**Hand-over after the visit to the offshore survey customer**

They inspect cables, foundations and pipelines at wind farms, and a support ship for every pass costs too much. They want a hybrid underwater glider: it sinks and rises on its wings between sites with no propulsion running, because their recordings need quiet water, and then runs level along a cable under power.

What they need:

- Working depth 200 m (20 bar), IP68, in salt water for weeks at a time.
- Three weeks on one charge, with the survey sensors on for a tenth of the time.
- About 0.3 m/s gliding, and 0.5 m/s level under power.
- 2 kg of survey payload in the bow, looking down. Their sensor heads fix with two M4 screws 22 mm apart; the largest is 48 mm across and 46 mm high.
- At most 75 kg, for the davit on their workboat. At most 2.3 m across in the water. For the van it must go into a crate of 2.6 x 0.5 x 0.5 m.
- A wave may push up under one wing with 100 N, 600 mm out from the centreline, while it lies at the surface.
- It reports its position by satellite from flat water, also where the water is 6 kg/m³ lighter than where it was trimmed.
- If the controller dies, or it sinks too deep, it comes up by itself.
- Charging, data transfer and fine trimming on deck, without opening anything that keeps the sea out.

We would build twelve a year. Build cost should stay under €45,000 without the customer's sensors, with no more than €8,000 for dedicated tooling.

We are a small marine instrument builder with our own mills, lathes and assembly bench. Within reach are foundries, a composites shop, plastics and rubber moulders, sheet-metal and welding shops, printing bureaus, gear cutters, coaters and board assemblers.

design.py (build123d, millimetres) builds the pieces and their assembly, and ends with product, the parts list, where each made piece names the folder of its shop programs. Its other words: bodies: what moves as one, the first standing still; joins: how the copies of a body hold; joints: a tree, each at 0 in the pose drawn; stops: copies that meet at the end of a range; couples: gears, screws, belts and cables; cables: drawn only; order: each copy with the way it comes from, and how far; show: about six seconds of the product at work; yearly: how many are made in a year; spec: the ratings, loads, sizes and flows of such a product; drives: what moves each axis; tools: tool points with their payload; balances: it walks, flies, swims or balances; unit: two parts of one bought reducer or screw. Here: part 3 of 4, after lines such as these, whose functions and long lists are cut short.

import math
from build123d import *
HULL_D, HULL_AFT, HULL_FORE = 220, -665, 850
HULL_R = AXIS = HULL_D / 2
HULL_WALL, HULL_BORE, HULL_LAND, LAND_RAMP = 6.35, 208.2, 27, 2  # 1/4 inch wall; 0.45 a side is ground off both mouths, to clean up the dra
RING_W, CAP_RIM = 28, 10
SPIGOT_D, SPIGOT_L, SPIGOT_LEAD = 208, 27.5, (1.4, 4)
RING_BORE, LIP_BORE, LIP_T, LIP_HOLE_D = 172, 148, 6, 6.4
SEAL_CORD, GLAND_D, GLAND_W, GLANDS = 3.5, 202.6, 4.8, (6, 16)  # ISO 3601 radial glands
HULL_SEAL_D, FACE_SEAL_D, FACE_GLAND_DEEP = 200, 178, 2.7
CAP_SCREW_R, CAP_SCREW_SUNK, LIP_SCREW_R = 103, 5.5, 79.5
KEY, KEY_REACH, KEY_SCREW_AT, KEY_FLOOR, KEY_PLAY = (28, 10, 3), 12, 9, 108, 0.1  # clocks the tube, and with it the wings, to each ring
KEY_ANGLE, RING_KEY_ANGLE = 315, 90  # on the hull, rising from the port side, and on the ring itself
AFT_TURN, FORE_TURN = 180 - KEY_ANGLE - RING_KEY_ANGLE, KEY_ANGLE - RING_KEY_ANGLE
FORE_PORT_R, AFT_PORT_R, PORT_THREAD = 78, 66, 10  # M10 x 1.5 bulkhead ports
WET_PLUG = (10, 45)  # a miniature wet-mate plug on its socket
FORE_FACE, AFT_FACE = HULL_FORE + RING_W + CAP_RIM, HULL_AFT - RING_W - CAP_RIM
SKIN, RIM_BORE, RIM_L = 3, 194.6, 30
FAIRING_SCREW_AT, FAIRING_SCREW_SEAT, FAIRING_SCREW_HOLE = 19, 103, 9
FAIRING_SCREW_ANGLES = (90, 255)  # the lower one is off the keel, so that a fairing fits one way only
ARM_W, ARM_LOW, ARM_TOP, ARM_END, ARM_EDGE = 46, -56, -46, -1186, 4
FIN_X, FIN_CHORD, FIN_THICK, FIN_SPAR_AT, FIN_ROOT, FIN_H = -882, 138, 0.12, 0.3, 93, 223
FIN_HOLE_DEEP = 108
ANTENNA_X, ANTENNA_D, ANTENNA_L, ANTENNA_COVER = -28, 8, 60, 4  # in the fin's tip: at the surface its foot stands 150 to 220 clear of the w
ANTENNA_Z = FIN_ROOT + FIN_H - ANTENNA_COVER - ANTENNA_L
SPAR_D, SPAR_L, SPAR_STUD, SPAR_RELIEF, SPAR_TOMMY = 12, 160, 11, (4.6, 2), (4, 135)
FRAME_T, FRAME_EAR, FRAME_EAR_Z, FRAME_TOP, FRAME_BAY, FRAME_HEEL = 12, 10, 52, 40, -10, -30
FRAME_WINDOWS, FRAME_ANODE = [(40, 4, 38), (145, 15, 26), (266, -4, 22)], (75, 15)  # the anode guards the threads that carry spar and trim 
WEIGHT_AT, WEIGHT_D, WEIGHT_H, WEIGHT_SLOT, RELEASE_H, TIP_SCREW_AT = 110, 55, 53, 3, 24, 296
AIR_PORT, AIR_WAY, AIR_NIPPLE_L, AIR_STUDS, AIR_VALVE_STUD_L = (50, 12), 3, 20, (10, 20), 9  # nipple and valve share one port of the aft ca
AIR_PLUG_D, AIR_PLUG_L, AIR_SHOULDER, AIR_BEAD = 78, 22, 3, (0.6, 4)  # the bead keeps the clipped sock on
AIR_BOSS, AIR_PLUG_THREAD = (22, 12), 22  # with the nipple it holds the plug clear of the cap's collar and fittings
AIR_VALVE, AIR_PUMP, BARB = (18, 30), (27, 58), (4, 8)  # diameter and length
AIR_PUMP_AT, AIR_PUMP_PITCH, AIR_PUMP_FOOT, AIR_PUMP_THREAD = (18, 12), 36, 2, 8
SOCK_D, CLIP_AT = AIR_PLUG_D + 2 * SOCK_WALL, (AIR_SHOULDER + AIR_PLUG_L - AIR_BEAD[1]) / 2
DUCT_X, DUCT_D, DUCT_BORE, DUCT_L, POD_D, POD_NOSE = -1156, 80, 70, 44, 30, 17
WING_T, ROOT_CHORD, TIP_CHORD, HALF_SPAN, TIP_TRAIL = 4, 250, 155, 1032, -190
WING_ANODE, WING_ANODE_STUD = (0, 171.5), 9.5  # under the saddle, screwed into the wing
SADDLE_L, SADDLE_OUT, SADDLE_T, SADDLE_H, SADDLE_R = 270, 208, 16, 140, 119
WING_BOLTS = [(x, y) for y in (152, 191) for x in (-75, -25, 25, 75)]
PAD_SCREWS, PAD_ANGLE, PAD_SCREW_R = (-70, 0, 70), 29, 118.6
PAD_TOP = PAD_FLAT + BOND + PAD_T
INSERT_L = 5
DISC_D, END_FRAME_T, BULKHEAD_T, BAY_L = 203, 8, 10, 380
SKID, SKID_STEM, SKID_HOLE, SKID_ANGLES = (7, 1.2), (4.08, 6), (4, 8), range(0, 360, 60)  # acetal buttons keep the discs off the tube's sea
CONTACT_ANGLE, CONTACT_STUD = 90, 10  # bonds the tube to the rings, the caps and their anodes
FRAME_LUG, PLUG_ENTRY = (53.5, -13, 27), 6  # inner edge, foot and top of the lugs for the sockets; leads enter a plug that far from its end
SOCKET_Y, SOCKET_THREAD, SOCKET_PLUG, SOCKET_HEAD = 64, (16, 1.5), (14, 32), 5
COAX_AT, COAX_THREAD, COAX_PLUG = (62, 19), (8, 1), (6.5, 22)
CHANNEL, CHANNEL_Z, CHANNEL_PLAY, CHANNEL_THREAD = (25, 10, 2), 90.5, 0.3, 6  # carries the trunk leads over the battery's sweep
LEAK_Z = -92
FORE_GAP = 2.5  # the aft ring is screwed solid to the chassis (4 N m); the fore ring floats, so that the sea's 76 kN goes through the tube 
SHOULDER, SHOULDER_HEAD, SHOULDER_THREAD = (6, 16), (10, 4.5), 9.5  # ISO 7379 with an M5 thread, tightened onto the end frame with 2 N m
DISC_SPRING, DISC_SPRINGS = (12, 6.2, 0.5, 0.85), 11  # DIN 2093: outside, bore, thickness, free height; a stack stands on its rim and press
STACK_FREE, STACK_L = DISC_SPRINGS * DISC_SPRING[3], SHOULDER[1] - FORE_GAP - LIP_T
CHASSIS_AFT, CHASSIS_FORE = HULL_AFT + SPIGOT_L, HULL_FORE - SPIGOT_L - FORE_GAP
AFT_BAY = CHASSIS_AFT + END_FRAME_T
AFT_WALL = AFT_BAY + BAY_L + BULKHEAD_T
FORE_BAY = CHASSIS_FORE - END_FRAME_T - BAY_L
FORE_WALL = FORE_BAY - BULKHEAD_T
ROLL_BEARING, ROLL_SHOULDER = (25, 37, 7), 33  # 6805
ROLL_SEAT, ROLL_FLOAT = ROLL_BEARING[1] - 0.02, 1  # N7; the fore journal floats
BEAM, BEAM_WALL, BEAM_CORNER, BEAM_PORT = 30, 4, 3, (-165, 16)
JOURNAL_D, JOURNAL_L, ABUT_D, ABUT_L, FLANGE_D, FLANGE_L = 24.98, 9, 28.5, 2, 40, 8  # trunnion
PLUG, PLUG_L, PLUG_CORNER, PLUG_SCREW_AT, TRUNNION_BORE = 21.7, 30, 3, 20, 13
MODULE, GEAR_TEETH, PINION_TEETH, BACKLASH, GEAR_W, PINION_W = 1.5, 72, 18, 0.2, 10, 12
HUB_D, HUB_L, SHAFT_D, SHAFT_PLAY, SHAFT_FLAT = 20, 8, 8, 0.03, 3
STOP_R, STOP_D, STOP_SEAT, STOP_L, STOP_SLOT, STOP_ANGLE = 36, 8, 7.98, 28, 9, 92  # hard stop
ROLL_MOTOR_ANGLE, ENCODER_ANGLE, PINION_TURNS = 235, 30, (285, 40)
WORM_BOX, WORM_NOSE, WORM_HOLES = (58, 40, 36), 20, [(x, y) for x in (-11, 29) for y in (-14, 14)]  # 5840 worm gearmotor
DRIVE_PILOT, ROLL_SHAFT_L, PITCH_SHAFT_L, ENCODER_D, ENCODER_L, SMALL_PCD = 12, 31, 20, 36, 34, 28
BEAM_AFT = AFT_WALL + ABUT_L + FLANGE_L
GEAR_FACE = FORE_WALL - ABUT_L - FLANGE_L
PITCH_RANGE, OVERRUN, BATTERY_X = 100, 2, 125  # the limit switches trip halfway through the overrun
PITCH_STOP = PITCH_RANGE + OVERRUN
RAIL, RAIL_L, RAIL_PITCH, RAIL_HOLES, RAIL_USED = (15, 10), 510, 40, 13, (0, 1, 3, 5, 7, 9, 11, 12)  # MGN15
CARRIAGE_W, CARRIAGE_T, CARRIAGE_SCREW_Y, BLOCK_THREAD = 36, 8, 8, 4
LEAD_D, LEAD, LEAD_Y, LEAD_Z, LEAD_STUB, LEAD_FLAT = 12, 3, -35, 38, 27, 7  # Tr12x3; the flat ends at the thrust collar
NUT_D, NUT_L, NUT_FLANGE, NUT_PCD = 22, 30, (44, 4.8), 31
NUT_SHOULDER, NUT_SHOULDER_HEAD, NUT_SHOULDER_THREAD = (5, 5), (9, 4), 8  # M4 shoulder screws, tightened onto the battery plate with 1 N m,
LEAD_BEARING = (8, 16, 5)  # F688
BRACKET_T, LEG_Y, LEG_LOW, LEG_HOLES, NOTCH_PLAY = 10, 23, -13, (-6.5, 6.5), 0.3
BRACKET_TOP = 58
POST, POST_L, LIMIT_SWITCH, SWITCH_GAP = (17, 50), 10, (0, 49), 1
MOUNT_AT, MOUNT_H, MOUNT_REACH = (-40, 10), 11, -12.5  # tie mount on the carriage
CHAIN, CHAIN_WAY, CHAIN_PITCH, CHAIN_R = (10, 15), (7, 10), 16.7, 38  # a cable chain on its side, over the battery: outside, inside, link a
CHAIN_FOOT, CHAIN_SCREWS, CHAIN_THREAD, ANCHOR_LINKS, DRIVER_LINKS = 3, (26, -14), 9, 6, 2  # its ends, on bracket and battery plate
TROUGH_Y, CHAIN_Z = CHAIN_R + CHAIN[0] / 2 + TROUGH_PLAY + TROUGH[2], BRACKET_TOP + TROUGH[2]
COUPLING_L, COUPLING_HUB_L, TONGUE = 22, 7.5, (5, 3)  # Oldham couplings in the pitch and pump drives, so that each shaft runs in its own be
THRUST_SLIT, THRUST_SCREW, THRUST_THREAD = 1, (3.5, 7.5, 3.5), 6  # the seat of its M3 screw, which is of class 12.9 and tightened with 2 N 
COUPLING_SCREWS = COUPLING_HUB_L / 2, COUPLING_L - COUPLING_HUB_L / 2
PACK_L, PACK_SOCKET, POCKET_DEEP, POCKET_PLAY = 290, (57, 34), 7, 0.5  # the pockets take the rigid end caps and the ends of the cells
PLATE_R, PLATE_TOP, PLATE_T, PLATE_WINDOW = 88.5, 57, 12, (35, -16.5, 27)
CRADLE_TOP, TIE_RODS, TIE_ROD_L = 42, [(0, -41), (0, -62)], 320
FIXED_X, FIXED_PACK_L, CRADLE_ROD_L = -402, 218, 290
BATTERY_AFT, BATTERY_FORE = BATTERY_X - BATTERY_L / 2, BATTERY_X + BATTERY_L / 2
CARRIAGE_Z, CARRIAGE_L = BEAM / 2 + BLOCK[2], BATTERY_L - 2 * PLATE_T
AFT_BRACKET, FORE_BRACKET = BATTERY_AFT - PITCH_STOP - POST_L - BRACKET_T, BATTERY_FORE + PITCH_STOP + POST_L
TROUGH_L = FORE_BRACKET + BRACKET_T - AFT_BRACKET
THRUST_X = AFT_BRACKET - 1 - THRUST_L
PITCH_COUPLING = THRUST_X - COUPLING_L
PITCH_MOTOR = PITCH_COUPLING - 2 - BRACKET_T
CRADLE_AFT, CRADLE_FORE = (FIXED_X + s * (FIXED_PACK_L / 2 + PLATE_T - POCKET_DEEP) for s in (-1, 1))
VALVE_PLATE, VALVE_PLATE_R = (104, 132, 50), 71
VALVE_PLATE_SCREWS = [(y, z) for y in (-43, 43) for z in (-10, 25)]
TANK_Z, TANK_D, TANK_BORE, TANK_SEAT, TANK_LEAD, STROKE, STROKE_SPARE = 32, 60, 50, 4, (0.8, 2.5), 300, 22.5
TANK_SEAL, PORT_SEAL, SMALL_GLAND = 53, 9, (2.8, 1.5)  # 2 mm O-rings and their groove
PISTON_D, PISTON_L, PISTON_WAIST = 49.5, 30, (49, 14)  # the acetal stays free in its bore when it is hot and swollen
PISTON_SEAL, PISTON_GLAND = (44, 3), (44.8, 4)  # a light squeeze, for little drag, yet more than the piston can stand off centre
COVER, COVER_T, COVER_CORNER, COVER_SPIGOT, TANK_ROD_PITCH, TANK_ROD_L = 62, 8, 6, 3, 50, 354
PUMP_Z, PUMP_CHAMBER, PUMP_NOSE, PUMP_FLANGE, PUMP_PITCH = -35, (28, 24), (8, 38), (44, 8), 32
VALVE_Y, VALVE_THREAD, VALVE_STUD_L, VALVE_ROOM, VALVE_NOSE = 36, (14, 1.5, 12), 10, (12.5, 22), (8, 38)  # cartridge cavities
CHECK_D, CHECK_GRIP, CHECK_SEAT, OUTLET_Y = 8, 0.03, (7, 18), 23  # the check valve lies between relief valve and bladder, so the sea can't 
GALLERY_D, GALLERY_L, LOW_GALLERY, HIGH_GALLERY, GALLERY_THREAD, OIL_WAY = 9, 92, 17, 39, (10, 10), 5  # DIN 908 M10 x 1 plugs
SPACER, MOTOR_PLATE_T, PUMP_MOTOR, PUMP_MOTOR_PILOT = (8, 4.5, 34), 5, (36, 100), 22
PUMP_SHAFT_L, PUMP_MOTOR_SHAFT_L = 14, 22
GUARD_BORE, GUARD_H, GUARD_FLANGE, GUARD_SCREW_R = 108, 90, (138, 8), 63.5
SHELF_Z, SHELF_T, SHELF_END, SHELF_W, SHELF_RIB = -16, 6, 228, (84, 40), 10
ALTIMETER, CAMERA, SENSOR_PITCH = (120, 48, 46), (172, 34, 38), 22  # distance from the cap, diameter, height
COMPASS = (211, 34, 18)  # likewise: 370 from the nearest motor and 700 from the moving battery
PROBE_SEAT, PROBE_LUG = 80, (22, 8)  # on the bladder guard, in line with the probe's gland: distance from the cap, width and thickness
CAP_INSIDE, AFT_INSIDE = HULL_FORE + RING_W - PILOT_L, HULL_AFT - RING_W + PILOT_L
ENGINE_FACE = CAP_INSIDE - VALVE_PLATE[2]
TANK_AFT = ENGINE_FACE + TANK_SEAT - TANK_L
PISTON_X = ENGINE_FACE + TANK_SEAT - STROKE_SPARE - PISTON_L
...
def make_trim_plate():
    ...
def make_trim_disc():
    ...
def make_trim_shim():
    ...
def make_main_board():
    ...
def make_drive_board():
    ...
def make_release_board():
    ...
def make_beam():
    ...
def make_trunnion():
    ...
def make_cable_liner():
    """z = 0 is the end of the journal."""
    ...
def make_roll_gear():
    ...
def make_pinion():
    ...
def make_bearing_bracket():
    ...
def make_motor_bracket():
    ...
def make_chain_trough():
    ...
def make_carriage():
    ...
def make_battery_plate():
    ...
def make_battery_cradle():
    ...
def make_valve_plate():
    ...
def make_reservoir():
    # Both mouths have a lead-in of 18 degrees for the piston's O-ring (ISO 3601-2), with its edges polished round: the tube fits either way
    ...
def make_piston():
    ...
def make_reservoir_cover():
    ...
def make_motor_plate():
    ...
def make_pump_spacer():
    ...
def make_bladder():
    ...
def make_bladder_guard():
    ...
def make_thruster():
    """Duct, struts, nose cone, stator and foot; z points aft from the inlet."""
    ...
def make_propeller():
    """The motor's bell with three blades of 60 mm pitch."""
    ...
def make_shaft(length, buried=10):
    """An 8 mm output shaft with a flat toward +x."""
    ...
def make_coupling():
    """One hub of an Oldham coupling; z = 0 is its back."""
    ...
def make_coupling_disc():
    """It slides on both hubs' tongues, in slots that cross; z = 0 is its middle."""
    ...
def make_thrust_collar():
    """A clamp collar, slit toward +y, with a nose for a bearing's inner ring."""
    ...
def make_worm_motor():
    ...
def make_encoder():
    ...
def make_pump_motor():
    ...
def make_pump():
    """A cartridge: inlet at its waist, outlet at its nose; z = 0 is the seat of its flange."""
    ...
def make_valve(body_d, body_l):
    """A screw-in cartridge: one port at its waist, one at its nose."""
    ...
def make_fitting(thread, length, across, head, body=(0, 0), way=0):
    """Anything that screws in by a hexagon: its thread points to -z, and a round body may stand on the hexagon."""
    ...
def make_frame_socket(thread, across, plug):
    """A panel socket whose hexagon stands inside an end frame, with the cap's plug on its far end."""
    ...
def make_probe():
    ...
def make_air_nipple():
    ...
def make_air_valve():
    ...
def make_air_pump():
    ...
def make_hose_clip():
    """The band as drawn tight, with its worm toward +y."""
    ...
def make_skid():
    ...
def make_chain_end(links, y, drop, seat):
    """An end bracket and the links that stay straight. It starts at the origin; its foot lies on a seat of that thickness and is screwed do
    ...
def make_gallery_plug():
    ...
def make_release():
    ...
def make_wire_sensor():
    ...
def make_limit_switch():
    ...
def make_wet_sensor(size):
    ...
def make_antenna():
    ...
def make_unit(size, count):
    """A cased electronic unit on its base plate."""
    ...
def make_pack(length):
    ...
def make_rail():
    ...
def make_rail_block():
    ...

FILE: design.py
def make_lead_screw():
    """z = 0 is the shoulder at the fixed bearings."""
    r, length = (SHAFT_D - 0.02) / 2, FORE_BRACKET - AFT_BRACKET - BRACKET_T - 3
    with BuildPart() as screw:
        revolve(turned([(0, -LEAD_STUB), (r - 0.5, -LEAD_STUB), (r, 0.5 - LEAD_STUB), (r, 0), (5, 0), (5, 2), (LEAD_D / 2, 3), (LEAD_D / 2, length - 1), (5, length),
                        (r, length), (r, length + 7.5), (r - 0.5, length + 8), (0, length + 8)]), Axis.Z)
        with Locations((SHAFT_FLAT, 0, -LEAD_STUB)):
            Box(2, SHAFT_D, LEAD_FLAT, align=(Align.MIN, Align.CENTER, Align.MIN), mode=Mode.SUBTRACT)
    return screw.part


def make_lead_nut():
    with BuildPart() as nut:
        Cylinder(NUT_FLANGE[0] / 2, NUT_FLANGE[1], align=UNDER)
        Cylinder(NUT_D / 2, NUT_L - NUT_FLANGE[1], align=ON)
        with level(NUT_L - NUT_FLANGE[1]):
            bore(LEAD_D + 0.1, NUT_L)
        with level(0, NUT_HOLES):
            bore(NUT_HOLE_D, NUT_FLANGE[1])
    return nut.part


def make_sleeve(inside, outside, length, flange=0, align=ON):
    """A bearing ring, insert or standoff."""
    with BuildPart() as ring:
        Cylinder(outside / 2, length, align=align)
        if flange:
            Cylinder(flange / 2, 1, align=ON)
        Hole(inside / 2)
    return ring.part


def make_grommet(hole, wall):
    r, inner = hole / 2, hole / 2 - 1.2
    with BuildPart() as grommet:
        revolve(turned([(inner, -1), (r + 0.8, -1), (r + 0.8, 0), (r, 0), (r, wall), (r + 2, wall), (r + 2, wall + 1.5), (inner, wall + 1.5)]), Axis.Z)
    return grommet.part


def make_tie_mount():
    """Its screw stands on the origin, and its tie lies round two leads beside it."""
    with BuildPart() as mount:
        with BuildSketch():
            with Locations((0, MOUNT_REACH / 2)):
                RectangleRounded(10, abs(MOUNT_REACH) + 12, 2)
        extrude(amount=MOUNT_H)
        with BuildSketch(Plane.YZ):
            with Locations((MOUNT_REACH, MOUNT_H + 2.5)):
                SlotOverall(11.6, 7.2)
                SlotOverall(9.6, 5.2, mode=Mode.SUBTRACT)
        extrude(amount=1.8, both=True)
        with level(MOUNT_H):
            bore(HEAD[4][0] + 1, MOUNT_H - 3)
            bore(CLEAR[4], MOUNT_H)
    return mount.part


def make_o_ring(inside, cord):
    with BuildPart() as ring:
        Torus((inside + cord) / 2, cord / 2)
    return ring.part


def make_pin(d, length, align=ON):
    """A dowel or a length of threaded rod."""
    with BuildPart() as pin:
        Cylinder(d / 2, length, align=align)
        chamfer(pin.edges().filter_by(GeomType.CIRCLE), d / 10)
    return pin.part


def make_screw(d, length, kind="cap"):
    with BuildPart() as screw:
        add(make_pin(d, length, UNDER))
        Cylinder(d / 2, 1, align=UNDER)
        top = {"cap": d, "button": 0.55 * d, "sunk": 0, "set": 0}[kind]
        if kind == "cap":
            Cylinder(HEAD[d][0] / 2, d, align=ON)
            chamfer(screw.edges().group_by(Axis.Z)[-1], d / 10)
        if kind == "button":
            revolve(turned([(0, 0), (0.95 * d, 0), (0.95 * d, 0.1 * d), (0.8 * d, 0.3 * d), (0.42 * d, top), (0, top)]), Axis.Z)
        if kind == "sunk":
            Cone(d / 2, SUNK_HEAD[d] / 2, (SUNK_HEAD[d] - d) / 2, align=UNDER)
        hexagon({"cap": 0.8, "set": 0.5}.get(kind, 0.62) * d, top - 0.45 * d, 0.45 * d, Mode.SUBTRACT)
    return screw.part


def make_shoulder_screw(thread, reach, shoulder, top):
    """z = 0 is the seat of its shoulder."""
    r, (d, length), (head, height) = thread / 2, shoulder, top
    with BuildPart() as screw:
        revolve(turned([(0, -reach), (r - 0.5, -reach), (r, 0.5 - reach), (r, 0), (d / 2, 0), (d / 2, length), (head / 2, length),
                        (head / 2, length + height - 0.5), (head / 2 - 0.5, length + height), (0, length + height)]), Axis.Z)
        hexagon(d / 2, length + height - 2.5, 2.5, Mode.SUBTRACT)
    return screw.part


def make_thin_nut():
    with BuildPart() as nut:
        hexagon(16, 0, 5)
        Hole(PORT_THREAD / 2)
    return nut.part


def make_lock_nut(d):
    across, height, collar = {4: (7, 3.2, 5), 5: (8, 4.7, 6.2)}[d]
    with BuildPart() as nut:
        hexagon(across, 0, height)
        Cylinder(across / 2 - 0.25, collar, align=ON)
        with level(collar):
            bore(d, collar)
    return nut.part


# Places, with heights from the hull's axis. Each is named for the way that the piece's z points.

def fore(x, y=0, z=0, turn=0):
    return Plane((x, y, AXIS + z), (0, 1, 0), (1, 0, 0)).location * Rot(0, 0, turn)


def aft(x, y=0, z=0, turn=0):
    return Plane((x, y, AXIS + z), (0, -1, 0), (-1, 0, 0)).location * Rot(0, 0, turn)


def up(x, y=0, z=0, turn=0):
    return Location((x, y, AXIS + z), (0, 0, turn))


def down(x, y=0, z=0):
    return Location((x, y, AXIS + z), (180, 0, 0))


def sideways(x, y, z=0):
    return Location((x, y, AXIS + z), (math.copysign(90, -y), 0, 0))


def on_flat(hub, z):
    """A set screw in a hub, its tip on the shaft's flat."""
    return hub * face_at((SHAFT_FLAT + 6, 0, z), (1, 0, 0))


def aft_port(name):
    y, z = AFT_PORTS[name]
    return -y, z


if __name__ == "__main__":
    seal_ring, end_frame, bay_bar, chassis_rod = make_seal_ring(), make_end_frame(), make_bay_bar(), make_chassis_rod()
    wing, pad, bush, trunnion, pinion = make_wing(), make_saddle_pad(), make_saddle_bush(), make_trunnion(), make_pinion()
    bracket, coupling, battery_plate, cradle = make_bearing_bracket(), make_coupling(), make_battery_plate(), make_battery_cradle()
    pack, fixed_pack, cradle_rod = make_pack(PACK_L), make_pack(FIXED_PACK_L), make_pin(5, CRADLE_ROD_L, UNDER)
    spacer, trim_plate, drive_board, worm_motor, block = make_pump_spacer(), make_trim_plate(), make_drive_board(), make_worm_motor(), make_rail_block()
    roll_inner, roll_outer = make_sleeve(ROLL_BEARING[0], 28.8, ROLL_BEARING[2]), make_sleeve(29.3, *ROLL_BEARING[1:])
    lead_inner, lead_outer = make_sleeve(LEAD_BEARING[0], 10.6, LEAD_BEARING[2]), make_sleeve(11, *LEAD_BEARING[1:], flange=18)
    hull_seal, face_seal = make_o_ring(GLAND_D, SEAL_CORD), make_o_ring(FACE_SEAL_D, SEAL_CORD)
    penetrator, anode = make_fitting(PORT_THREAD, 20, 14, 8, (13, 8), way=5.2), make_fitting(5, 8, 14, 4, (14, 22))
    gallery_plug, post, leak_probe, limit_switch = make_gallery_plug(), make_fitting(4, 8, 7, POST_L), make_fitting(5, 6, 9, 3, (9, 12)), make_limit_switch()
    insert, standoff, roll_shaft = make_sleeve(4, 5, INSERT_L, align=UNDER), make_sleeve(3, STANDOFF_D, STANDOFF_L), make_shaft(ROLL_SHAFT_L)
    tie_rod, tank_rod, m4_nut, m5_nut = make_pin(5, TIE_ROD_L, UNDER), make_pin(4, TANK_ROD_L, UNDER), make_lock_nut(4), make_lock_nut(5)
    m3x6, m3x8, m3x10, m3x12, m3x16 = (make_screw(3, length) for length in (6, 8, 10, 12, 16))
    m4x10, m4x12, m4x16, m4x20, m4x55 = (make_screw(4, length) for length in (10, 12, 16, 20, 55))
    m5x16, m5x20, m5x25, m5x60 = (make_screw(5, length) for length in (16, 20, 25, 60))
    sunk_m4x8, sunk_m4x10, sunk_m4x16, sunk_m5x20 = *(make_screw(4, length, "sunk") for length in (8, 10, 16)), make_screw(5, 20, "sunk")
    button_m4x8, set_m4x6, grommet = make_screw(4, 8, "button"), make_screw(4, 6, "set"), make_grommet(TRAY_WAY_D, TRAY_T)
    index_key, skid, wing_anode, reserve = make_index_key(), make_skid(), make_fitting(5, WING_ANODE_STUD, 19, 5), make_unit(RESERVE, 2)
    shoulder_screw, spring_stack = make_shoulder_screw(5, SHOULDER_THREAD, SHOULDER, SHOULDER_HEAD), make_sleeve(DISC_SPRING[1], DISC_SPRING[0], STACK_L)
    nut_screw = make_shoulder_screw(4, NUT_SHOULDER_THREAD, NUT_SHOULDER, NUT_SHOULDER_HEAD)
    contact = make_fitting(4, CONTACT_STUD, 6, 1, (2.5, HULL_R - HULL_WALL - DISC_D / 2 - 1))
    wet_socket, frame_socket = make_fitting(PORT_THREAD, 20, 14, 8, WET_PLUG), make_frame_socket(SOCKET_THREAD[0], 19, SOCKET_PLUG)
    trim_disc, trim_shim, trim_stud = make_trim_disc(), make_trim_shim(), make_pin(5, TRIM_STUD_L, UNDER)

    ring_places = [aft(HULL_AFT, turn=AFT_TURN), fore(HULL_FORE, turn=FORE_TURN)]
    key_places = [place * on_rim(KEY_FLOOR, RING_KEY_ANGLE, KEY_SCREW_AT) for place in ring_places]
    frame_places = [aft(AFT_BAY), fore(FORE_BAY + BAY_L)]
    bulkhead_places = [fore(AFT_WALL - BULKHEAD_T), fore(FORE_WALL)]
    disc_places = [place * Pos(0, 0, t / 2) for places, t in ((frame_places, END_FRAME_T), (bulkhead_places, BULKHEAD_T)) for place in places]
    fairing_places = [up(AFT_FACE, turn=180), up(FORE_FACE)]
    saddle_places = [up(0), up(0, turn=180)]
    bush_places = [place * radial(x, PAD_SCREW_R, angle) for place in saddle_places for angle in (PAD_ANGLE, -PAD_ANGLE) for x in PAD_SCREWS]
    pinion_places = [fore(FORE_WALL - 1 - HUB_L - PINION_W, *at, turn) for at, turn in zip((ROLL_MOTOR, ENCODER), PINION_TURNS)]
    coupling_places = [fore(PITCH_COUPLING, *LEAD_AT, 90), fore(PUMP_COUPLING, 0, PUMP_Z, -90)]
    coupling_disc, thrust_place = make_coupling_disc(), fore(THRUST_X, *LEAD_AT, 90)
    roll_bearing_places = [aft(AFT_WALL), fore(FORE_WALL + ROLL_FLOAT)]
    lead_bearing_places = [fore(AFT_BRACKET - 1, *LEAD_AT), aft(AFT_BRACKET + BRACKET_T + 1, *LEAD_AT), fore(FORE_BRACKET - 1, *LEAD_AT)]
    mount_place = up(BATTERY_X + MOUNT_AT[0], MOUNT_AT[1], CARRIAGE_Z + CARRIAGE_T)
    trim_places = [sideways(AFT_FACE - AFT_TRIM[0], FRAME_T / 2, AFT_TRIM[1]), fore(FORE_FACE + GUARD_H + TRIM_BOSS[1], 0, FORE_TRIM_Z)]
    trim_stacks = list(zip(trim_places, (AFT_DISCS, FORE_DISCS)))
    air_plug_place = aft(AFT_FACE - AIR_NIPPLE_L - AIR_BOSS[1], *aft_port("air"))
    aft_deck, fore_deck, under_deck = AFT_TRAY_Z + STANDOFF_L, FORE_TRAY_Z + STANDOFF_L, AFT_TRAY_Z + TRAY_T - STANDOFF_L
    fin_top, trim_rod = FIN_ROOT + FIN_H, make_pin(5, TRIM_ROD_L, UNDER)

    assembly = Compound(children=[
        fore(HULL_AFT) * make_hull_tube(),  # Hull tube-1
        *[place * seal_ring for place in ring_places],  # Seal ring
        *[place * Pos(0, 0, -z - GLAND_W / 2) * hull_seal for place in ring_places for z in GLANDS],  # Hull O-ring
        *[place * Pos(0, 0, RING_W - FACE_GLAND_DEEP / 2) * face_seal for place in ring_places],  # Cap O-ring
        *[ring_places[0] * Pos(*p, LIP_T - SPIGOT_L) * m5x16 for p in LIP_HOLES],  # Ring screw
        *[ring_places[1] * Pos(*p, -SPIGOT_L - FORE_GAP) * shoulder_screw for p in LIP_HOLES],  # Shoulder screw
        *[ring_places[1] * Pos(*p, LIP_T - SPIGOT_L) * spring_stack for p in LIP_HOLES],  # Disc spring stack
        *[place * index_key for place in key_places],  # Index key
        *[place * Pos(0, 0, KEY[2]) * sunk_m4x10 for place in key_places],  # Key screw
        aft(HULL_AFT - RING_W) * make_aft_cap(),  # Aft cap-1
        fore(HULL_FORE + RING_W) * make_fore_cap(),  # Fore cap-1
        *[place * Pos(*p, RING_W + CAP_RIM - CAP_SCREW_SUNK) * m5x16 for place in ring_places for p in cap_screws()],  # Cap screw
        aft(AFT_FACE, *aft_port("thruster")) * wet_socket,  # Thruster socket-1
        aft(AFT_FACE, *aft_port("antenna")) * wet_socket,  # Antenna socket-1
        aft(AFT_FACE, *aft_port("release")) * wet_socket,  # Release socket-1
        *[fore(FORE_FACE, *FORE_PORTS[name]) * penetrator for name in ("altimeter", "camera", "compass", "probe")],  # Penetrator
        aft(AFT_FACE, *aft_port("service")) * make_fitting(PORT_THREAD, 20, 16, 8, (15, 45)),  # Charging socket-1
        aft(AFT_FACE, *aft_port("switch")) * make_fitting(PORT_THREAD, 20, 16, 8, (20, 52)),  # Main switch-1
        aft(AFT_FACE, *aft_port("depth")) * make_fitting(PORT_THREAD, 20, 16, 8, (12, 4)),  # Depth sensor-1
        aft(AFT_FACE, *aft_port("overdepth")) * make_fitting(PORT_THREAD, 20, 16, 8, (15, 22)),  # Over-depth switch-1
        aft(AFT_FACE, *aft_port("vent")) * make_fitting(PORT_THREAD, 20, 16, 8, (15, 12)),  # Vent valve-1
        *[place * anode for place in (aft(AFT_FACE, *aft_port("anode")), fore(FORE_FACE, *FORE_PORTS["anode"]))],  # Anode

        aft(AFT_FACE, *aft_port("air")) * make_air_nipple(),  # Air nipple-1
        air_plug_place * make_air_plug(),  # Air plug-1
        air_plug_place * Pos(0, 0, AIR_SHOULDER) * make_air_bladder(),  # Air bladder-1
        air_plug_place * Pos(0, 0, CLIP_AT) * make_hose_clip(),  # Hose clip-1
        fore(AFT_INSIDE, *aft_port("air")) * make_air_valve(),  # Air valve-1
        fore(AFT_INSIDE, -AIR_PUMP_AT[0], AIR_PUMP_AT[1]) * make_air_pump(),  # Air pump-1
        *[fore(AFT_INSIDE + AIR_PUMP_FOOT, -y, z) * m3x8 for y, z in AIR_PUMP_SCREWS],  # Air pump screw

        up(FORE_FACE) * make_nose_fairing(),  # Nose fairing-1
        up(AFT_FACE, turn=180) * make_tail_fairing(),  # Tail fairing-1
        *[place * radial(FAIRING_SCREW_AT, FAIRING_SCREW_SEAT, angle) * m4x12 for place in fairing_places for angle in FAIRING_SCREW_ANGLES],  # Fairing screw
        up(AFT_FACE, turn=180) * make_hatch(),  # Hatch-1
        *[up(AFT_FACE, turn=180) * place * Pos(0, 0, -SKIN - 0.2) * insert for place in hatch_screws()],  # Hatch insert
        *[up(AFT_FACE, turn=180) * place * sunk_m4x8 for place in hatch_screws()],  # Hatch screw
        up(AFT_FACE, turn=180) * make_tail_tip(),  # Tail tip-1
        down(AFT_FACE - TIP_SCREW_AT, 0, ARM_LOW + 10) * m5x25,  # Tip screw-1
        Plane((AFT_FACE, -FRAME_T / 2, AXIS), (-1, 0, 0), (0, 1, 0)).location * make_tail_frame(),  # Tail frame-1
        *[aft(AFT_FACE - FRAME_EAR, *p) * m5x20 for p in FRAME_SCREWS],  # Tail frame screw
        sideways(AFT_FACE - FRAME_ANODE[0], FRAME_T / 2, FRAME_ANODE[1]) * anode,  # Anode-3
        up(AFT_FACE - WEIGHT_AT, 0, FRAME_BAY) * make_release(),  # Weight release-1
        up(AFT_FACE - WEIGHT_AT, 0, FRAME_BAY - RELEASE_H - WEIGHT_H) * make_drop_weight(),  # Drop weight-1
        up(FIN_X, 0, FRAME_TOP) * make_fin_spar(),  # Fin spar-1
        up(FIN_X, 0, FIN_ROOT) * make_fin(),  # Fin-1
        up(FIN_X + ANTENNA_X, 0, ANTENNA_Z) * make_antenna(),  # Antenna-1
        up(FIN_X, 0, fin_top - FIN_HOLE_DEEP) * m4x16,  # Fin screw-1

        aft(DUCT_X) * make_thruster(),  # Thruster-1
        aft(DUCT_X) * make_propeller(),  # Propeller-1
        *[down(*p, ARM_LOW + HEAD[3][1]) * m3x12 for p in FOOT_SCREWS],  # Thruster screw

        *[place * radial(0, PAD_TOP, angle) * pad for place in saddle_places for angle in (PAD_ANGLE, -PAD_ANGLE)],  # Saddle pad
        up(0) * make_saddle(),  # Saddle-1
        up(0) * make_starboard_saddle(),  # Starboard saddle-1
        *[place * bush for place in bush_places],  # Saddle bush
        *[place * sunk_m4x8 for place in bush_places],  # Saddle screw
        *[place * Pos(*p, SADDLE_T / 2) * insert for place in saddle_places for p in WING_BOLTS],  # Wing insert
        *[place * wing for place in (up(0, 0, -WING_T / 2), down(0, 0, WING_T / 2))],  # Wing
        *[down(x, s * y, -SADDLE_T / 2) * sunk_m4x16 for s in (1, -1) for x, y in WING_BOLTS],  # Wing screw
        *[down(WING_ANODE[0], s * WING_ANODE[1], -SADDLE_T / 2) * wing_anode for s in (1, -1)],  # Wing anode

        *[place * end_frame for place in frame_places],  # End frame
        *[place * on_rim(DISC_D / 2, angle, 0) * skid for place in disc_places for angle in SKID_ANGLES],  # Skid
        *[place * on_rim(DISC_D / 2, CONTACT_ANGLE, END_FRAME_T / 2) * contact for place in frame_places],  # Bonding contact
        *[place(x, *p) * frame_socket for place, x in ((fore, AFT_BAY), (aft, FORE_BAY + BAY_L)) for p in FRAME_SOCKETS],  # Frame socket
        fore(AFT_BAY, *COAX_AT) * make_frame_socket(COAX_THREAD[0], 10, COAX_PLUG),  # Coax socket-1
        *[place(x, *p) * sunk_m5x20 for place, x in ((aft, CHASSIS_AFT), (fore, CHASSIS_FORE)) for p in BARS],  # End frame screw
        *[place * leak_probe for place in (fore(AFT_BAY, 0, LEAK_Z), aft(FORE_BAY + BAY_L, 0, LEAK_Z))],  # Leak probe
        *[up(x, *p) * bay_bar for x in (AFT_BAY, FORE_BAY) for p in BARS],  # Bay bar
        *[place(x, *p) * m5x20 for place, x in ((fore, AFT_WALL), (aft, FORE_WALL)) for p in BARS],  # Bar screw
        fore(AFT_WALL - BULKHEAD_T) * make_aft_bulkhead(),  # Aft bulkhead-1
        fore(FORE_WALL) * make_fore_bulkhead(),  # Fore bulkhead-1
        *[up(AFT_WALL, *p) * chassis_rod for p in RODS],  # Chassis rod
        *[place(x, *p) * m5x20 for place, x in ((aft, AFT_WALL - BULKHEAD_T), (fore, FORE_BAY)) for p in RODS],  # Rod screw
        up(AFT_WALL - BULKHEAD_T, 0, CHANNEL_Z) * make_trunk_channel(),  # Trunk channel-1
        *[place * on_rim(CHANNEL_Z + CHANNEL[2], 90, BULKHEAD_T / 2) * m3x6 for place in bulkhead_places],  # Channel screw

        *[place * roll_outer for place in roll_bearing_places],  # Roll bearing outer
        *[place * roll_inner for place in roll_bearing_places],  # Roll bearing inner
        *[place * trunnion for place in (aft(BEAM_AFT), fore(GEAR_FACE))],  # Trunnion
        *[sideways(PLUG_SCREWS[0], s * BEAM / 2, z) * m4x10 for s in (-1, 1) for z in LEG_HOLES],  # Trunnion screw
        aft(AFT_WALL - JOURNAL_L) * make_cable_liner(),  # Cable liner-1
        up(BEAM_AFT) * make_beam(),  # Beam-1
        sideways(BEAM_PORT[0], BEAM / 2 - BEAM_WALL) * make_grommet(BEAM_PORT[1], BEAM_WALL),  # Beam grommet-1
        fore(GEAR_FACE - GEAR_W) * make_roll_gear(),  # Roll gear-1
        aft(FORE_BAY, 0, STOP_R) * make_pin(STOP_D, STOP_L),  # Roll stop-1
        aft(FORE_BAY, *ROLL_MOTOR, 180) * worm_motor,  # Roll motor-1
        aft(FORE_BAY, *ROLL_MOTOR, 180 - PINION_TURNS[0]) * roll_shaft,  # Roll motor shaft-1
        *[aft(FORE_WALL, *p) * m4x16 for p in ROLL_MOTOR_SCREWS],  # Worm motor screw
        aft(FORE_BAY, *ENCODER) * make_encoder(),  # Roll encoder-1
        aft(FORE_BAY, *ENCODER, 180 - PINION_TURNS[1]) * roll_shaft,  # Encoder shaft-1
        *[aft(FORE_WALL, *p) * m3x16 for p in ENCODER_SCREWS],  # Encoder screw
        *[place * pinion for place in pinion_places],  # Pinion
        *[on_flat(place, PINION_W + HUB_L / 2) * set_m4x6 for place in pinion_places],  # Set screw

        up(BATTERY_X, 0, BEAM / 2) * make_rail(),  # Rail-1
        *[up(x, 0, BEAM / 2 + RAIL[1] - 4.5) * m3x10 for x in RAIL_SCREWS],  # Rail screw
        *[up(BATTERY_X + x, 0, BEAM / 2) * block for x in BLOCKS],  # Rail block
        up(BATTERY_X, 0, CARRIAGE_Z) * make_carriage(),  # Carriage-1
        *[up(BATTERY_X + x, y, CARRIAGE_Z + CARRIAGE_T - HEAD[3][1]) * m3x8 for x, y in BLOCK_SCREWS],  # Block screw
        *[place * battery_plate for place in (fore(BATTERY_AFT), aft(BATTERY_FORE))],  # Battery plate
        *[place(x, *p) * m4x20 for place, x in ((aft, BATTERY_AFT), (fore, BATTERY_FORE)) for p in CARRIAGE_SCREWS],  # Carriage screw
        *[place(BATTERY_X) * pack for place in (fore, aft)],  # Battery pack
        *[place(FIXED_X) * fixed_pack for place in (fore, aft)],  # Fixed battery pack
        *[fore(BATTERY_X + TIE_ROD_L / 2, *p) * tie_rod for p in TIE_RODS],  # Battery tie rod
        *[fore(AFT_WALL - 1, *p) * cradle_rod for p in TIE_RODS],  # Cradle tie rod
        *[place(x, *p) * m5_nut for place, x in ((aft, BATTERY_AFT), (fore, BATTERY_FORE), (fore, CRADLE_FORE), (aft, CRADLE_AFT)) for p in TIE_RODS],  # Tie rod nut
        *[place * cradle for place in (aft(CRADLE_FORE), fore(CRADLE_AFT))],  # Battery cradle
        *[place(x, *LIMIT_SWITCH) * limit_switch for place, x in ((aft, BATTERY_AFT), (fore, BATTERY_FORE))],  # Limit switch
        fore(BATTERY_AFT, *LEAD_AT) * make_lead_nut(),  # Lead nut-1
        *[aft(BATTERY_AFT, *p) * nut_screw for p in around(LEAD_AT, NUT_HOLES)],  # Lead nut screw
        fore(AFT_BRACKET + BRACKET_T + 1, *LEAD_AT, 90) * make_lead_screw(),  # Lead screw-1
        *[fore(x) * bracket for x in (AFT_BRACKET, FORE_BRACKET)],  # Bearing bracket
        *[place * lead_outer for place in lead_bearing_places],  # Screw bearing outer
        *[place * lead_inner for place in lead_bearing_places],  # Screw bearing inner
        *[place * post for place in (fore(AFT_BRACKET + BRACKET_T, *POST), aft(FORE_BRACKET, *POST))],  # Stop post
        mount_place * make_tie_mount(),  # Tie mount-1
        mount_place * Pos(0, 0, 3) * m4x10,  # Tie mount screw-1
        up(AFT_BRACKET + TROUGH_L, TROUGH_Y, BRACKET_TOP, 180) * make_chain_trough(),  # Chain trough-1
        up(AFT_BRACKET, CHAIN_R, CHAIN_Z) * make_chain_end(ANCHOR_LINKS, CHAIN_SCREWS[0] - CHAIN_R, 0, BRACKET_T),  # Chain anchor-1
        up(BATTERY_AFT, -CHAIN_R, CHAIN_Z) * make_chain_end(DRIVER_LINKS, CHAIN_SCREWS[1] + CHAIN_R, CHAIN_Z - PLATE_TOP, PLATE_T),  # Chain driver-1
        up(AFT_BRACKET + BRACKET_T / 2, CHAIN_SCREWS[0], CHAIN_Z + CHAIN_FOOT) * m4x12,  # Anchor screw-1
        up(FORE_BRACKET + BRACKET_T / 2, CHAIN_SCREWS[0], CHAIN_Z) * make_screw(4, 8),  # Trough screw-1
        up(BATTERY_AFT + PLATE_T / 2, CHAIN_SCREWS[1], PLATE_TOP + CHAIN_FOOT) * m4x10,  # Driver screw-1
        fore(PITCH_MOTOR) * make_motor_bracket(),  # Motor bracket-1
        *[sideways(x, s * LEG_Y, z) * m4x12 for s in (-1, 1) for x in LEG_SCREWS for z in LEG_HOLES],  # Bracket screw
        *[sideways(PLUG_SCREWS[1], s * LEG_Y, z) * m4x20 for s in (-1, 1) for z in LEG_HOLES],  # Fore bracket screw
        fore(PITCH_MOTOR, *LEAD_AT) * worm_motor,  # Pitch motor-1
        fore(PITCH_MOTOR, *LEAD_AT, 90) * make_shaft(PITCH_SHAFT_L),  # Pitch motor shaft-1
        *[fore(PITCH_MOTOR + BRACKET_T, *p) * m4x16 for p in PITCH_MOTOR_SCREWS],  # Worm motor screw
        thrust_place * make_thrust_collar(),  # Thrust collar-1
        thrust_place * face_at(THRUST_SCREW, (1, 0, 0)) * m3x8,  # Collar screw-1
        *[place * end * coupling for place in coupling_places for end in (Location(), Location((0, 0, COUPLING_L), (180, 0, 0)))],  # Coupling
        *[place * Pos(0, 0, COUPLING_L / 2) * coupling_disc for place in coupling_places],  # Coupling disc
        *[on_flat(place, z) * set_m4x6 for place in coupling_places for z in COUPLING_SCREWS],  # Set screw

        fore(ENGINE_FACE) * make_valve_plate(),  # Valve plate-1
        *[aft(ENGINE_FACE, *p) * m5x60 for p in VALVE_PLATE_SCREWS],  # Valve plate screw
        *[sideways(ENGINE_FACE + x, -VALVE_PLATE[0] / 2, PUMP_Z) * gallery_plug for x in (LOW_GALLERY, HIGH_GALLERY)],  # Gallery plug
        up(ENGINE_FACE + LOW_GALLERY, 0, VALVE_PLATE[1] / 2) * gallery_plug,  # Gallery plug
        sideways(ENGINE_FACE + HIGH_GALLERY, VALVE_PLATE[0] / 2, PUMP_Z) * gallery_plug,  # Gallery plug
        sideways(ENGINE_FACE + HIGH_GALLERY, CHECK_SEAT[0], PUMP_Z) * make_sleeve(3, CHECK_D + CHECK_GRIP, CHECK_SEAT[1] - CHECK_SEAT[0]),  # Check valve-1
        fore(CAP_INSIDE - SMALL_GLAND[1] / 2, *OUTLET) * make_o_ring(PORT_SEAL, 2),  # Port O-ring-1
        fore(ENGINE_FACE + TANK_SEAT + SMALL_GLAND[1] / 2, 0, TANK_Z) * make_o_ring(TANK_SEAL, 2),  # Reservoir O-ring-1
        fore(TANK_AFT, 0, TANK_Z) * make_reservoir(),  # Reservoir-1
        fore(PISTON_X, 0, TANK_Z) * make_piston(),  # Piston-1
        fore(PISTON_X + PISTON_L / 2, 0, TANK_Z) * make_o_ring(PISTON_GLAND[0], PISTON_SEAL[1]),  # Piston O-ring-1
        aft(PISTON_X, 0, TANK_Z) * make_fitting(4, 8, 6, 3),  # Wire anchor-1
        fore(TANK_AFT - COVER_T, 0, TANK_Z) * make_reservoir_cover(),  # Reservoir cover-1
        *[fore(ENGINE_FACE + 9, *p) * tank_rod for p in TANK_RODS],  # Reservoir tie rod
        *[aft(TANK_AFT - COVER_T, *p) * m4_nut for p in TANK_RODS],  # Reservoir nut
        aft(TANK_AFT - COVER_T, 0, TANK_Z) * make_wire_sensor(),  # Draw-wire sensor-1
        fore(ENGINE_FACE, *VALVES[0]) * make_valve(15, 30),  # Relief valve-1
        fore(ENGINE_FACE, *VALVES[1]) * make_valve(26, 48),  # Solenoid valve-1
        fore(ENGINE_FACE, 0, PUMP_Z) * make_pump(),  # Pump-1
        aft(PUMP_FACE, 0, PUMP_Z, -90) * make_shaft(PUMP_SHAFT_L),  # Pump shaft-1
        *[aft(PUMP_FACE, *p) * spacer for p in PUMP_SCREWS],  # Pump spacer
        fore(PUMP_MOTOR_X, 0, PUMP_Z) * make_motor_plate(),  # Motor plate-1
        *[aft(PUMP_MOTOR_X, *p) * m4x55 for p in PUMP_SCREWS],  # Pump screw
        fore(PUMP_MOTOR_X, 0, PUMP_Z) * make_pump_motor(),  # Pump motor-1
        fore(PUMP_MOTOR_X, 0, PUMP_Z, -90) * make_shaft(PUMP_MOTOR_SHAFT_L),  # Pump motor shaft-1
        *[fore(PUMP_MOTOR_X + MOTOR_PLATE_T, *p) * m3x10 for p in around((0, PUMP_Z), PUMP_MOTOR_HOLES)],  # Pump motor screw
        fore(FORE_FACE) * make_bladder(),  # Bladder-1
        fore(FORE_FACE) * make_bladder_guard(),  # Bladder guard-1
        *[fore(FORE_FACE + GUARD_FLANGE[1], *p) * m4x16 for p in GUARD_SCREWS],  # Guard screw
        up(FORE_FACE + ALTIMETER[0], 0, SHELF_Z) * make_wet_sensor(ALTIMETER),  # Altimeter-1
        up(FORE_FACE + CAMERA[0], 0, SHELF_Z) * make_wet_sensor(CAMERA),  # Camera-1
        up(FORE_FACE + COMPASS[0], 0, SHELF_Z) * make_wet_sensor(COMPASS),  # Compass-1
        *[up(FORE_FACE + x, y, SHELF_Z + SHELF_T) * m4x12 for x, y in SENSOR_SCREWS],  # Sensor screw
        fore(FORE_FACE + PROBE_SEAT, *FORE_PORTS["probe"]) * make_probe(),  # Conductivity probe-1
        aft(FORE_FACE + PROBE_SEAT - PROBE_LUG[1], *FORE_PORTS["probe"]) * make_thin_nut(),  # Probe nut-1

        up(0, 0, AFT_TRAY_Z) * make_aft_tray(),  # Aft tray-1
        *[up(*p, AFT_TRAY_Z) * grommet for p in TRAY_WAYS],  # Tray grommet
        up(0, 0, FORE_TRAY_Z) * make_fore_tray(),  # Fore tray-1
        *[up(*p, AFT_TRAY_Z + TRAY_T) * button_m4x8 for p in AFT_TRAY_SCREWS],  # Tray screw
        *[down(*p, FORE_TRAY_Z) * button_m4x8 for p in FORE_TRAY_SCREWS],  # Tray screw
        *[up(*p, z) * standoff for z, places in ((AFT_TRAY_Z, AFT_STANDOFFS), (FORE_TRAY_Z, FORE_STANDOFFS)) for p in places],  # Standoff
        *[down(*p, AFT_TRAY_Z + TRAY_T) * standoff for p in LOCATOR_STANDOFFS],  # Standoff
        *[up(*p, z + BOARD_T) * m3x6 for z, places in ((aft_deck, AFT_STANDOFFS), (fore_deck, FORE_STANDOFFS)) for p in places],  # Board screw
        *[down(*p, under_deck - BOARD_T) * m3x6 for p in LOCATOR_STANDOFFS],  # Board screw
        up(*MAIN_AT, aft_deck) * make_main_board(),  # Main board-1
        *[up(*at, z) * drive_board for at, z in ((PITCH_AT, aft_deck), (ROLL_AT, fore_deck), (BUOYANCY_AT, fore_deck))],  # Drive board
        up(*MODEM_AT, aft_deck) * make_unit(MODEM, 2),  # Modem-1
        up(*RELEASE_AT, aft_deck) * make_release_board(),  # Release board-1
        up(*RESERVE_AT, aft_deck) * reserve,  # Emergency battery-1
        down(*LOCATOR_AT, under_deck) * reserve,  # Locator battery-1
        up(*SPEED_AT, aft_deck) * make_unit(SPEED_CONTROL, 2),  # Speed controller-1
        up(*COMPUTER_AT, fore_deck) * make_unit(COMPUTER, 4),  # Payload computer-1
        *[aft(FORE_BAY + BAY_L - k * TRIM_T) * trim_plate for k in range(TRIM_COUNT)],  # Trim plate
        *[fore(CHASSIS_FORE, *p) * trim_rod for p in TRIM_RODS],  # Trim bolt
        *[aft(FORE_BAY + BAY_L - TRIM_COUNT * TRIM_T, *p) * m5_nut for p in TRIM_RODS],  # Trim nut
        trim_places[1] * make_sleeve(5, 6, TRIM_BOSS[1], align=UNDER),  # Trim insert-1
        *[place * Pos(0, 0, TRIM_STUD_L - TRIM_BOSS[1]) * trim_stud for place in trim_places],  # Trim stud
        *[place * Pos(0, 0, k * DISC_T) * trim_disc for place, discs in trim_stacks for k in range(discs)],  # Trim disc
        *[place * Pos(0, 0, discs * DISC_T + k * SHIM_T) * trim_shim for place, discs in trim_stacks for k in range(SHIMS)],  # Trim shim
        *[place * Pos(0, 0, discs * DISC_T + SHIMS * SHIM_T) * m5_nut for place, discs in trim_stacks],  # Trim nut
    ])


def copies(name, first, last=None):
    """Name-1 to Name-first, or Name-first to Name-last."""
    return [f"{name}-{k}" for k in (range(first, last + 1) if last else range(1, first + 1))]


def spot(x, y=0, z=0):
    return [x, y, AXIS + z]


def made(name, material, finish, *threads):
    return {name: {"folder": name.lower().replace(" ", "_"), "material": material, "finish": finish, **({"threads": list(threads)} if threads else {})}}


def thread(male, d, start, end, pitch=None):
    return {"male": male, "d": d, "pitch": pitch or PITCH[d], "from": list(start), "to": list(end)}

def unit(name, grams, finish, *threads, material="aluminium"):
    return {"bought": name, "grams": grams, "finish": finish, "material": material, **({"threads": list(threads)} if threads else {})}


def stud(d, length):
    return thread(True, d, (0, 0, 0), (0, 0, -length))


def holes(d, places, depth, z=0):
    return [thread(False, d, (*p, z), (*p, z - depth)) for p in places]


def stainless(size, finish="stainless steel"):
    return {"bought": size, "material": "stainless steel 316", "finish": finish}


def nitrile(size):
    return {"bought": f"ORING {size}", "material": "rubber NBR"}


def cable(d, colour, *route):
    """A lead along straight runs, with bends of 3.2 diameters. A name in the route is the body that carries what follows; a fourth number is that bend's own radius."""
    body, points = "hull", []
    for item in route:
        if isinstance(item, str):
            body = item
        else:
            points.append((body, Vector(*spot(*item[:3])), item[3] if item[3:] else 3.2 * d))
    ways = [(b[1] - a[1]).normalized() for a, b in zip(points, points[1:])]
    through = [(*points[0][:2], ways[0])]
    for (body, p, radius), before, after in zip(points[1:], ways, ways[1:]):
        reach = radius * math.tan(math.radians(before.get_angle(after)) / 2)
        if reach > 0.5 and (p - before * reach - through[-1][1]).length > 0.1:
            through.append((body, p - before * reach, before))
        through.append((body, p + after * reach, after))
    through.append((*points[-1][:2], ways[-1]))
    return {"d": d, "finish": f"{colour} rubber", "through": [[body, [round(v, 1) for v in p], [round(v, 3) for v in way]] for body, p, way in through]}


def socket(at, name, height, sockets=DRIVE_SOCKETS):
    """The way down into a board's socket from that height."""
    (x, y), = around(at, [sockets[name]])
    return [(x, y, height), (x, y, (AFT_TRAY_Z if at[0] < 0 else FORE_TRAY_Z) + STANDOFF_L + BOARD_T)]


def main(name, height):
    return socket(MAIN_AT, name, height, MAIN_SOCKETS)


def release(name, height):
    return socket(RELEASE_AT, name, height, RELEASE_SOCKETS)


def into_plug(x, lane, centre, plug=SOCKET_PLUG):
    """From a lane along the hull into the side of a plug."""
    way = Vector(*lane) - Vector(*centre)
    y, z, _ = Vector(*centre) + way.normalized() * plug[0] / 2
    return [(x, *lane), (x, y, z)]


def to_aft_plug(name, centre, plug=SOCKET_PLUG):
    """From a port of the aft cap to its plug on the end frame."""
    start = AFT_INSIDE, *aft_port(name)
    if math.dist(start[1:], centre) < plug[0] / 2:
        return [start, (CHASSIS_AFT - plug[1], *start[1:])]
    return [start, *into_plug(CHASSIS_AFT - plug[1] + PLUG_ENTRY, start[1:], centre, plug)]


def to_fore_plug(lane):
    """From a lane beside the valve plate to the plug on that side."""
    return into_plug(CHASSIS_FORE + SOCKET_PLUG[1] - PLUG_ENTRY, lane, (math.copysign(SOCKET_Y, lane[0]), 0))


def from_aft_frame(centre, y, height):
    """From a socket of the aft end frame up over the tray."""
    return [(AFT_BAY + SOCKET_HEAD, *centre), (AFT_TRAY[0] - 7, *centre), (AFT_TRAY[0] - 7, y, height)]


def from_fore_frame(y, z):
    return [(FORE_BAY + BAY_L - SOCKET_HEAD, y, z), (PUMP_MOTOR_X - 90, y, z)]


def to_wet_plug(name):
    return [(AFT_FACE - 8 - WET_PLUG[1] - run, *aft_port(name)) for run in (20, 0)]


def from_shelf(sensor, name, height):
    """From a sensor's stem, past the bladder guard, through its gland in the fore cap, to the plug."""
    y, z = FORE_PORTS[name]
    return [(FORE_FACE + sensor[0], 0, SHELF_Z + SHELF_T + 2), (FORE_FACE + sensor[0], 0, height), (FORE_FACE + GUARD_H + 18, math.copysign(62, y), height),
            (FORE_FACE + GUARD_H - 15, y, z), *to_fore_plug((y, z))]


def through_beam(dx, y, z, height):
    """Down through the tray, along the roll axis with 400 mm to twist in, and to the beam's port."""
    x = TRAY_WAYS[-1][0] + dx
    return [(x, y, height), (x, y, z), (AFT_WALL - BULKHEAD_T - 8, y, z), "beam", (BEAM_AFT + PLUG_L, y, z), (BEAM_PORT[0] + y, y, z)]


def chain_run(z):
    """Along the trough, round the bight and back to the battery."""
    bight = BATTERY_AFT + DRIVER_LINKS * CHAIN_PITCH + PITCH_STOP / 2 + CHAIN_PITCH + CHAIN_R
    return [(AFT_BRACKET + ANCHOR_LINKS * CHAIN_PITCH, CHAIN_R, z), "battery", (bight, CHAIN_R, z, CHAIN_R), (bight, -CHAIN_R, z, CHAIN_R), (BATTERY_AFT + DRIVER_LINKS * CHAIN_PITCH, -CHAIN_R, z)]


def to_carriage(dx, port_z, above, y, d):
    """From the beam's port through the chain, back over the battery plate, and through the tie on the carriage."""
    x, z, back, tie = BEAM_PORT[0] + dx, CHAIN_Z + CHAIN[1] / 2 + above, BATTERY_AFT - 3.4 * d, BATTERY_X + MOUNT_AT[0]
    return [(x, CHAIN_R, port_z), (x, CHAIN_R, z), *chain_run(z), (back, -CHAIN_R, z), (back, y, z), (BATTERY_AFT + 20, y, z), (BATTERY_AFT + 50, y, TIE_Z), (tie + 10, y, TIE_Z)]


def step(*names, way=(0, 0, 1), travel=60):
    return {"put": [n for group in names for n in ([group] if isinstance(group, str) else group)], "from": list(way), "travel": travel}


def outward(angle, side=1):
    """The way out from the hull's axis; side is -1 on a piece that looks aft."""
    y, z = polar(1, angle)
    return 0, round(side * y, 4), round(z, 4)


def fit_skids(disc, side=1):
    return [step(f"Skid-{DISCS.index(disc) * SKIDS + k}", way=outward(angle, side), travel=15) for k, angle in enumerate(SKID_ANGLES, 1)]


def fit_trim(station, first, discs, way):
    """Stud, discs, shims and nut of a wet trim station."""
    names = [f"Trim stud-{station}", *copies("Trim disc", first, first + discs - 1), *copies("Trim shim", (station - 1) * SHIMS + 1, station * SHIMS), f"Trim nut-{len(TRIM_RODS) + station}"]
    return [step(name, way=way) for name in names]


def group(name, first, *steps):
    return {"group": name, "steps": [{"put": [first]}, *steps]}


AHEAD, ASTERN, PORT, STARBOARD, BELOW = (1, 0, 0), (-1, 0, 0), (0, 1, 0), (0, -1, 0), (0, 0, -1)
ALU, SHEET, A4, GREEN, BLACK = "aluminium 6061-T6", "aluminium 5052-H32", "stainless steel 316", "#b5dc3c paint", "#232325 paint"
THRUSTER = "ducted thruster 80 mm, flooded brushless motor 24 V 150 W, lead with wet-mate plug"
ROLL_DRIVE = f"worm gear motor 5840, 24 V 12 W, 10 rpm, 2.5 N m, self-locking, shaft to order {SHAFT_D} x {ROLL_SHAFT_L}"
PITCH_DRIVE = f"worm gear motor 5840 with Hall encoder, 24 V 20 W, 100 rpm, 0.5 N m, self-locking, shaft to order {SHAFT_D} x {PITCH_SHAFT_L}"
PUMP_DRIVE = "planetary gear motor 36 mm, 24 V 40 W, 470 rpm, 0.5 N m"
PUMP = "cartridge piston pump 1.1 ml a turn, 30 bar, with O-rings, shaft seal and outlet check valve"
ROLL_SENSOR = "multiturn absolute encoder 36 mm, 24 V, 0 to 5 V output, 8 mm shaft"
WIRE_SENSOR = "draw-wire sensor 500 mm, 10 kOhm"
GUIDE = "linear guide MGN15, 510 mm, with three MGN15C blocks"
LEAD_SET = f"lead screw Tr12x3 with machined ends and bronze flange nut, flange to order {NUT_FLANGE[1]} thick with holes of {NUT_HOLE_D}"
OLDHAM = f"Oldham coupling {HUB_D} x {COUPLING_L}, set-screw hubs bored {SHAFT_D}, acetal disc, 1.2 N m rated, 2.4 peak, for 1.2 mm of offset and 3 degrees"
LEAD_BALLS = "flanged ball bearing F688-2Z 8x16x5"
CHAIN_SET = f"cable chain {CHAIN_WAY[0]} x {CHAIN_WAY[1]} inside, radius {CHAIN_R}, 22 links, with side-foot end brackets"
PORT_STUD = stud(PORT_THREAD, 20)
VALVE_STUD = thread(True, VALVE_THREAD[0], (0, 0, 0), (0, 0, VALVE_STUD_L), VALVE_THREAD[1])
AFT_SCREWS, DECK_SCREWS, ALL_SCREWS = len(AFT_STANDOFFS), len(AFT_STANDOFFS + FORE_STANDOFFS), len(AFT_STANDOFFS + FORE_STANDOFFS + LOCATOR_STANDOFFS)
UNIT_TOP = AFT_TRAY_Z + STANDOFF_L + MODEM[2]
COMPUTER_FACE, COMPUTER_Z = COMPUTER_AT[0] + COMPUTER[0] / 2 - 9, FORE_TRAY_Z + STANDOFF_L + 12
PACK_Y, PACK_TOP = PACK_SOCKET
TIE_Z, TRUNK_Z, BRANCH_Z = CARRIAGE_Z + CARRIAGE_T + MOUNT_H + 2.5, CHANNEL_Z + CHANNEL[2] + 3, CHANNEL_Z + CHANNEL[1] - 2.5
PORT_SOCKET, STARBOARD_SOCKET = (SOCKET_Y, 0), (-SOCKET_Y, 0)
AFT_PLUG_X, HOSE_BEND = CHASSIS_AFT - SOCKET_PLUG[1] + PLUG_ENTRY, AFT_INSIDE + AIR_PUMP[1] + BARB[1] + 16
SADDLES = "Saddle-1", "Starboard saddle-1"
PITCH_OLDHAM, PUMP_OLDHAM = ("Coupling-1", "Coupling disc-1", "Coupling-2"), ("Coupling-3", "Coupling disc-2", "Coupling-4")
DISCS = "End frame-1", "End frame-2", "Aft bulkhead-1", "Fore bulkhead-1"
SKIDS = len(SKID_ANGLES)
HATCH_WAYS = [[round(-v, 4) for v in place.z_axis.direction] for place in hatch_screws()]
WORM_END = WORM_BOX[0] - WORM_NOSE + 58
TURNS_A_MM = math.pi * TANK_BORE ** 2 / 4 / 1100
USED_STROKE = STROKE - 2 * STROKE_SPARE

product = {
    "name": "Hybrid underwater glider",
    "yearly": 12,
    "balances": True,
    "pieces": {
        **made("Hull tube", ALU, BLACK), **made("Seal ring", ALU, GREEN),
        **made("Aft cap", ALU, "#1c1c1e anodised"), **made("Fore cap", ALU, "#1c1c1e anodised"),
        **made("Nose fairing", "PA12", GREEN), **made("Tail fairing", "PA12", GREEN), **made("Tail tip", "PA12", GREEN), **made("Hatch", "PA12", GREEN),
        **made("Fin", "PA12", "#303032 paint"), **made("Wing", ALU, "#303032 paint"), **made("Saddle", "PA12", BLACK), **made("Starboard saddle", "PA12", BLACK),
        **made("Saddle pad", A4, "stainless steel"), **made("Saddle bush", A4, "blackened steel"), **made("Index key", ALU, "#1c1c1e anodised"),
        **made("Drop weight", A4, "stainless steel"), **made("Trim plate", A4, "stainless steel"), **made("Trim disc", A4, "stainless steel"), **made("Trim shim", A4, "stainless steel"),
        **made("Fin spar", A4, "stainless steel", thread(True, 6, (0, 0, -SPAR_RELIEF[1]), (0, 0, -SPAR_STUD))),
        **made("Tail frame", ALU, "#1c1c1e anodised", thread(False, 6, (AFT_FACE - FIN_X, FRAME_TOP, FRAME_T / 2), (AFT_FACE - FIN_X, FRAME_TOP - 13, FRAME_T / 2)),
               *holes(5, [AFT_TRIM, FRAME_ANODE], FRAME_T, FRAME_T)),
        **made("Aft bulkhead", ALU, "aluminium", *holes(5, TIE_RODS, BULKHEAD_T, BULKHEAD_T)), **made("Valve plate", ALU, "aluminium", *holes(4, TANK_RODS, -10)),
        **made("End frame", ALU, "aluminium", *holes(5, TRIM_RODS, END_FRAME_T, END_FRAME_T)),
        **{name: entry for piece in ("Fore bulkhead", "Bay bar", "Chassis rod", "Beam", "Trunnion", "Bearing bracket", "Motor bracket", "Carriage",
                                     "Battery plate", "Battery cradle", "Reservoir", "Reservoir cover", "Motor plate", "Pump spacer", "Trunk channel", "Chain trough")
           for name, entry in made(piece, ALU, "aluminium").items()},
        **made("Aft tray", SHEET, "aluminium"), **made("Fore tray", SHEET, "aluminium"),
        **made("Roll gear", "acetal (POM)", "white plastic"), **made("Piston", "acetal (POM)", "white plastic"), **made("Cable liner", "acetal (POM)", "white plastic"),
        **made("Pinion", "brass C360", "brass"),
        **made("Bladder", "rubber NBR", "black rubber"), **made("Bladder guard", "PA12", "grey plastic"),
        **made("Air bladder", "rubber NBR", "black rubber"), **made("Air plug", "acetal (POM)", "white plastic"),
        **made("Main board", "FR4", "green plastic"), **made("Drive board", "FR4", "green plastic"), **made("Release board", "FR4", "green plastic"),

        "Thruster": unit(THRUSTER, 170, "#2a2a2c plastic", *[thread(False, 3, (y, ARM_TOP, DUCT_X - x), (y, ARM_TOP + 6.5, DUCT_X - x)) for x, y in FOOT_SCREWS], material="PC"),
        "Propeller": unit(THRUSTER, 70, "black plastic", material="PC"),
        "Roll motor": unit(ROLL_DRIVE, 350, "zinc steel", *holes(4, WORM_HOLES, 8)), "Roll motor shaft": unit(ROLL_DRIVE, 16, "steel", material="steel"),
        "Pitch motor": unit(PITCH_DRIVE, 370, "zinc steel", *holes(4, WORM_HOLES, 8)), "Pitch motor shaft": unit(PITCH_DRIVE, 12, "steel", material="steel"),
        "Pump motor": unit(PUMP_DRIVE, 420, "zinc steel", *holes(3, PUMP_MOTOR_HOLES, 8)), "Pump motor shaft": unit(PUMP_DRIVE, 12, "steel", material="steel"),
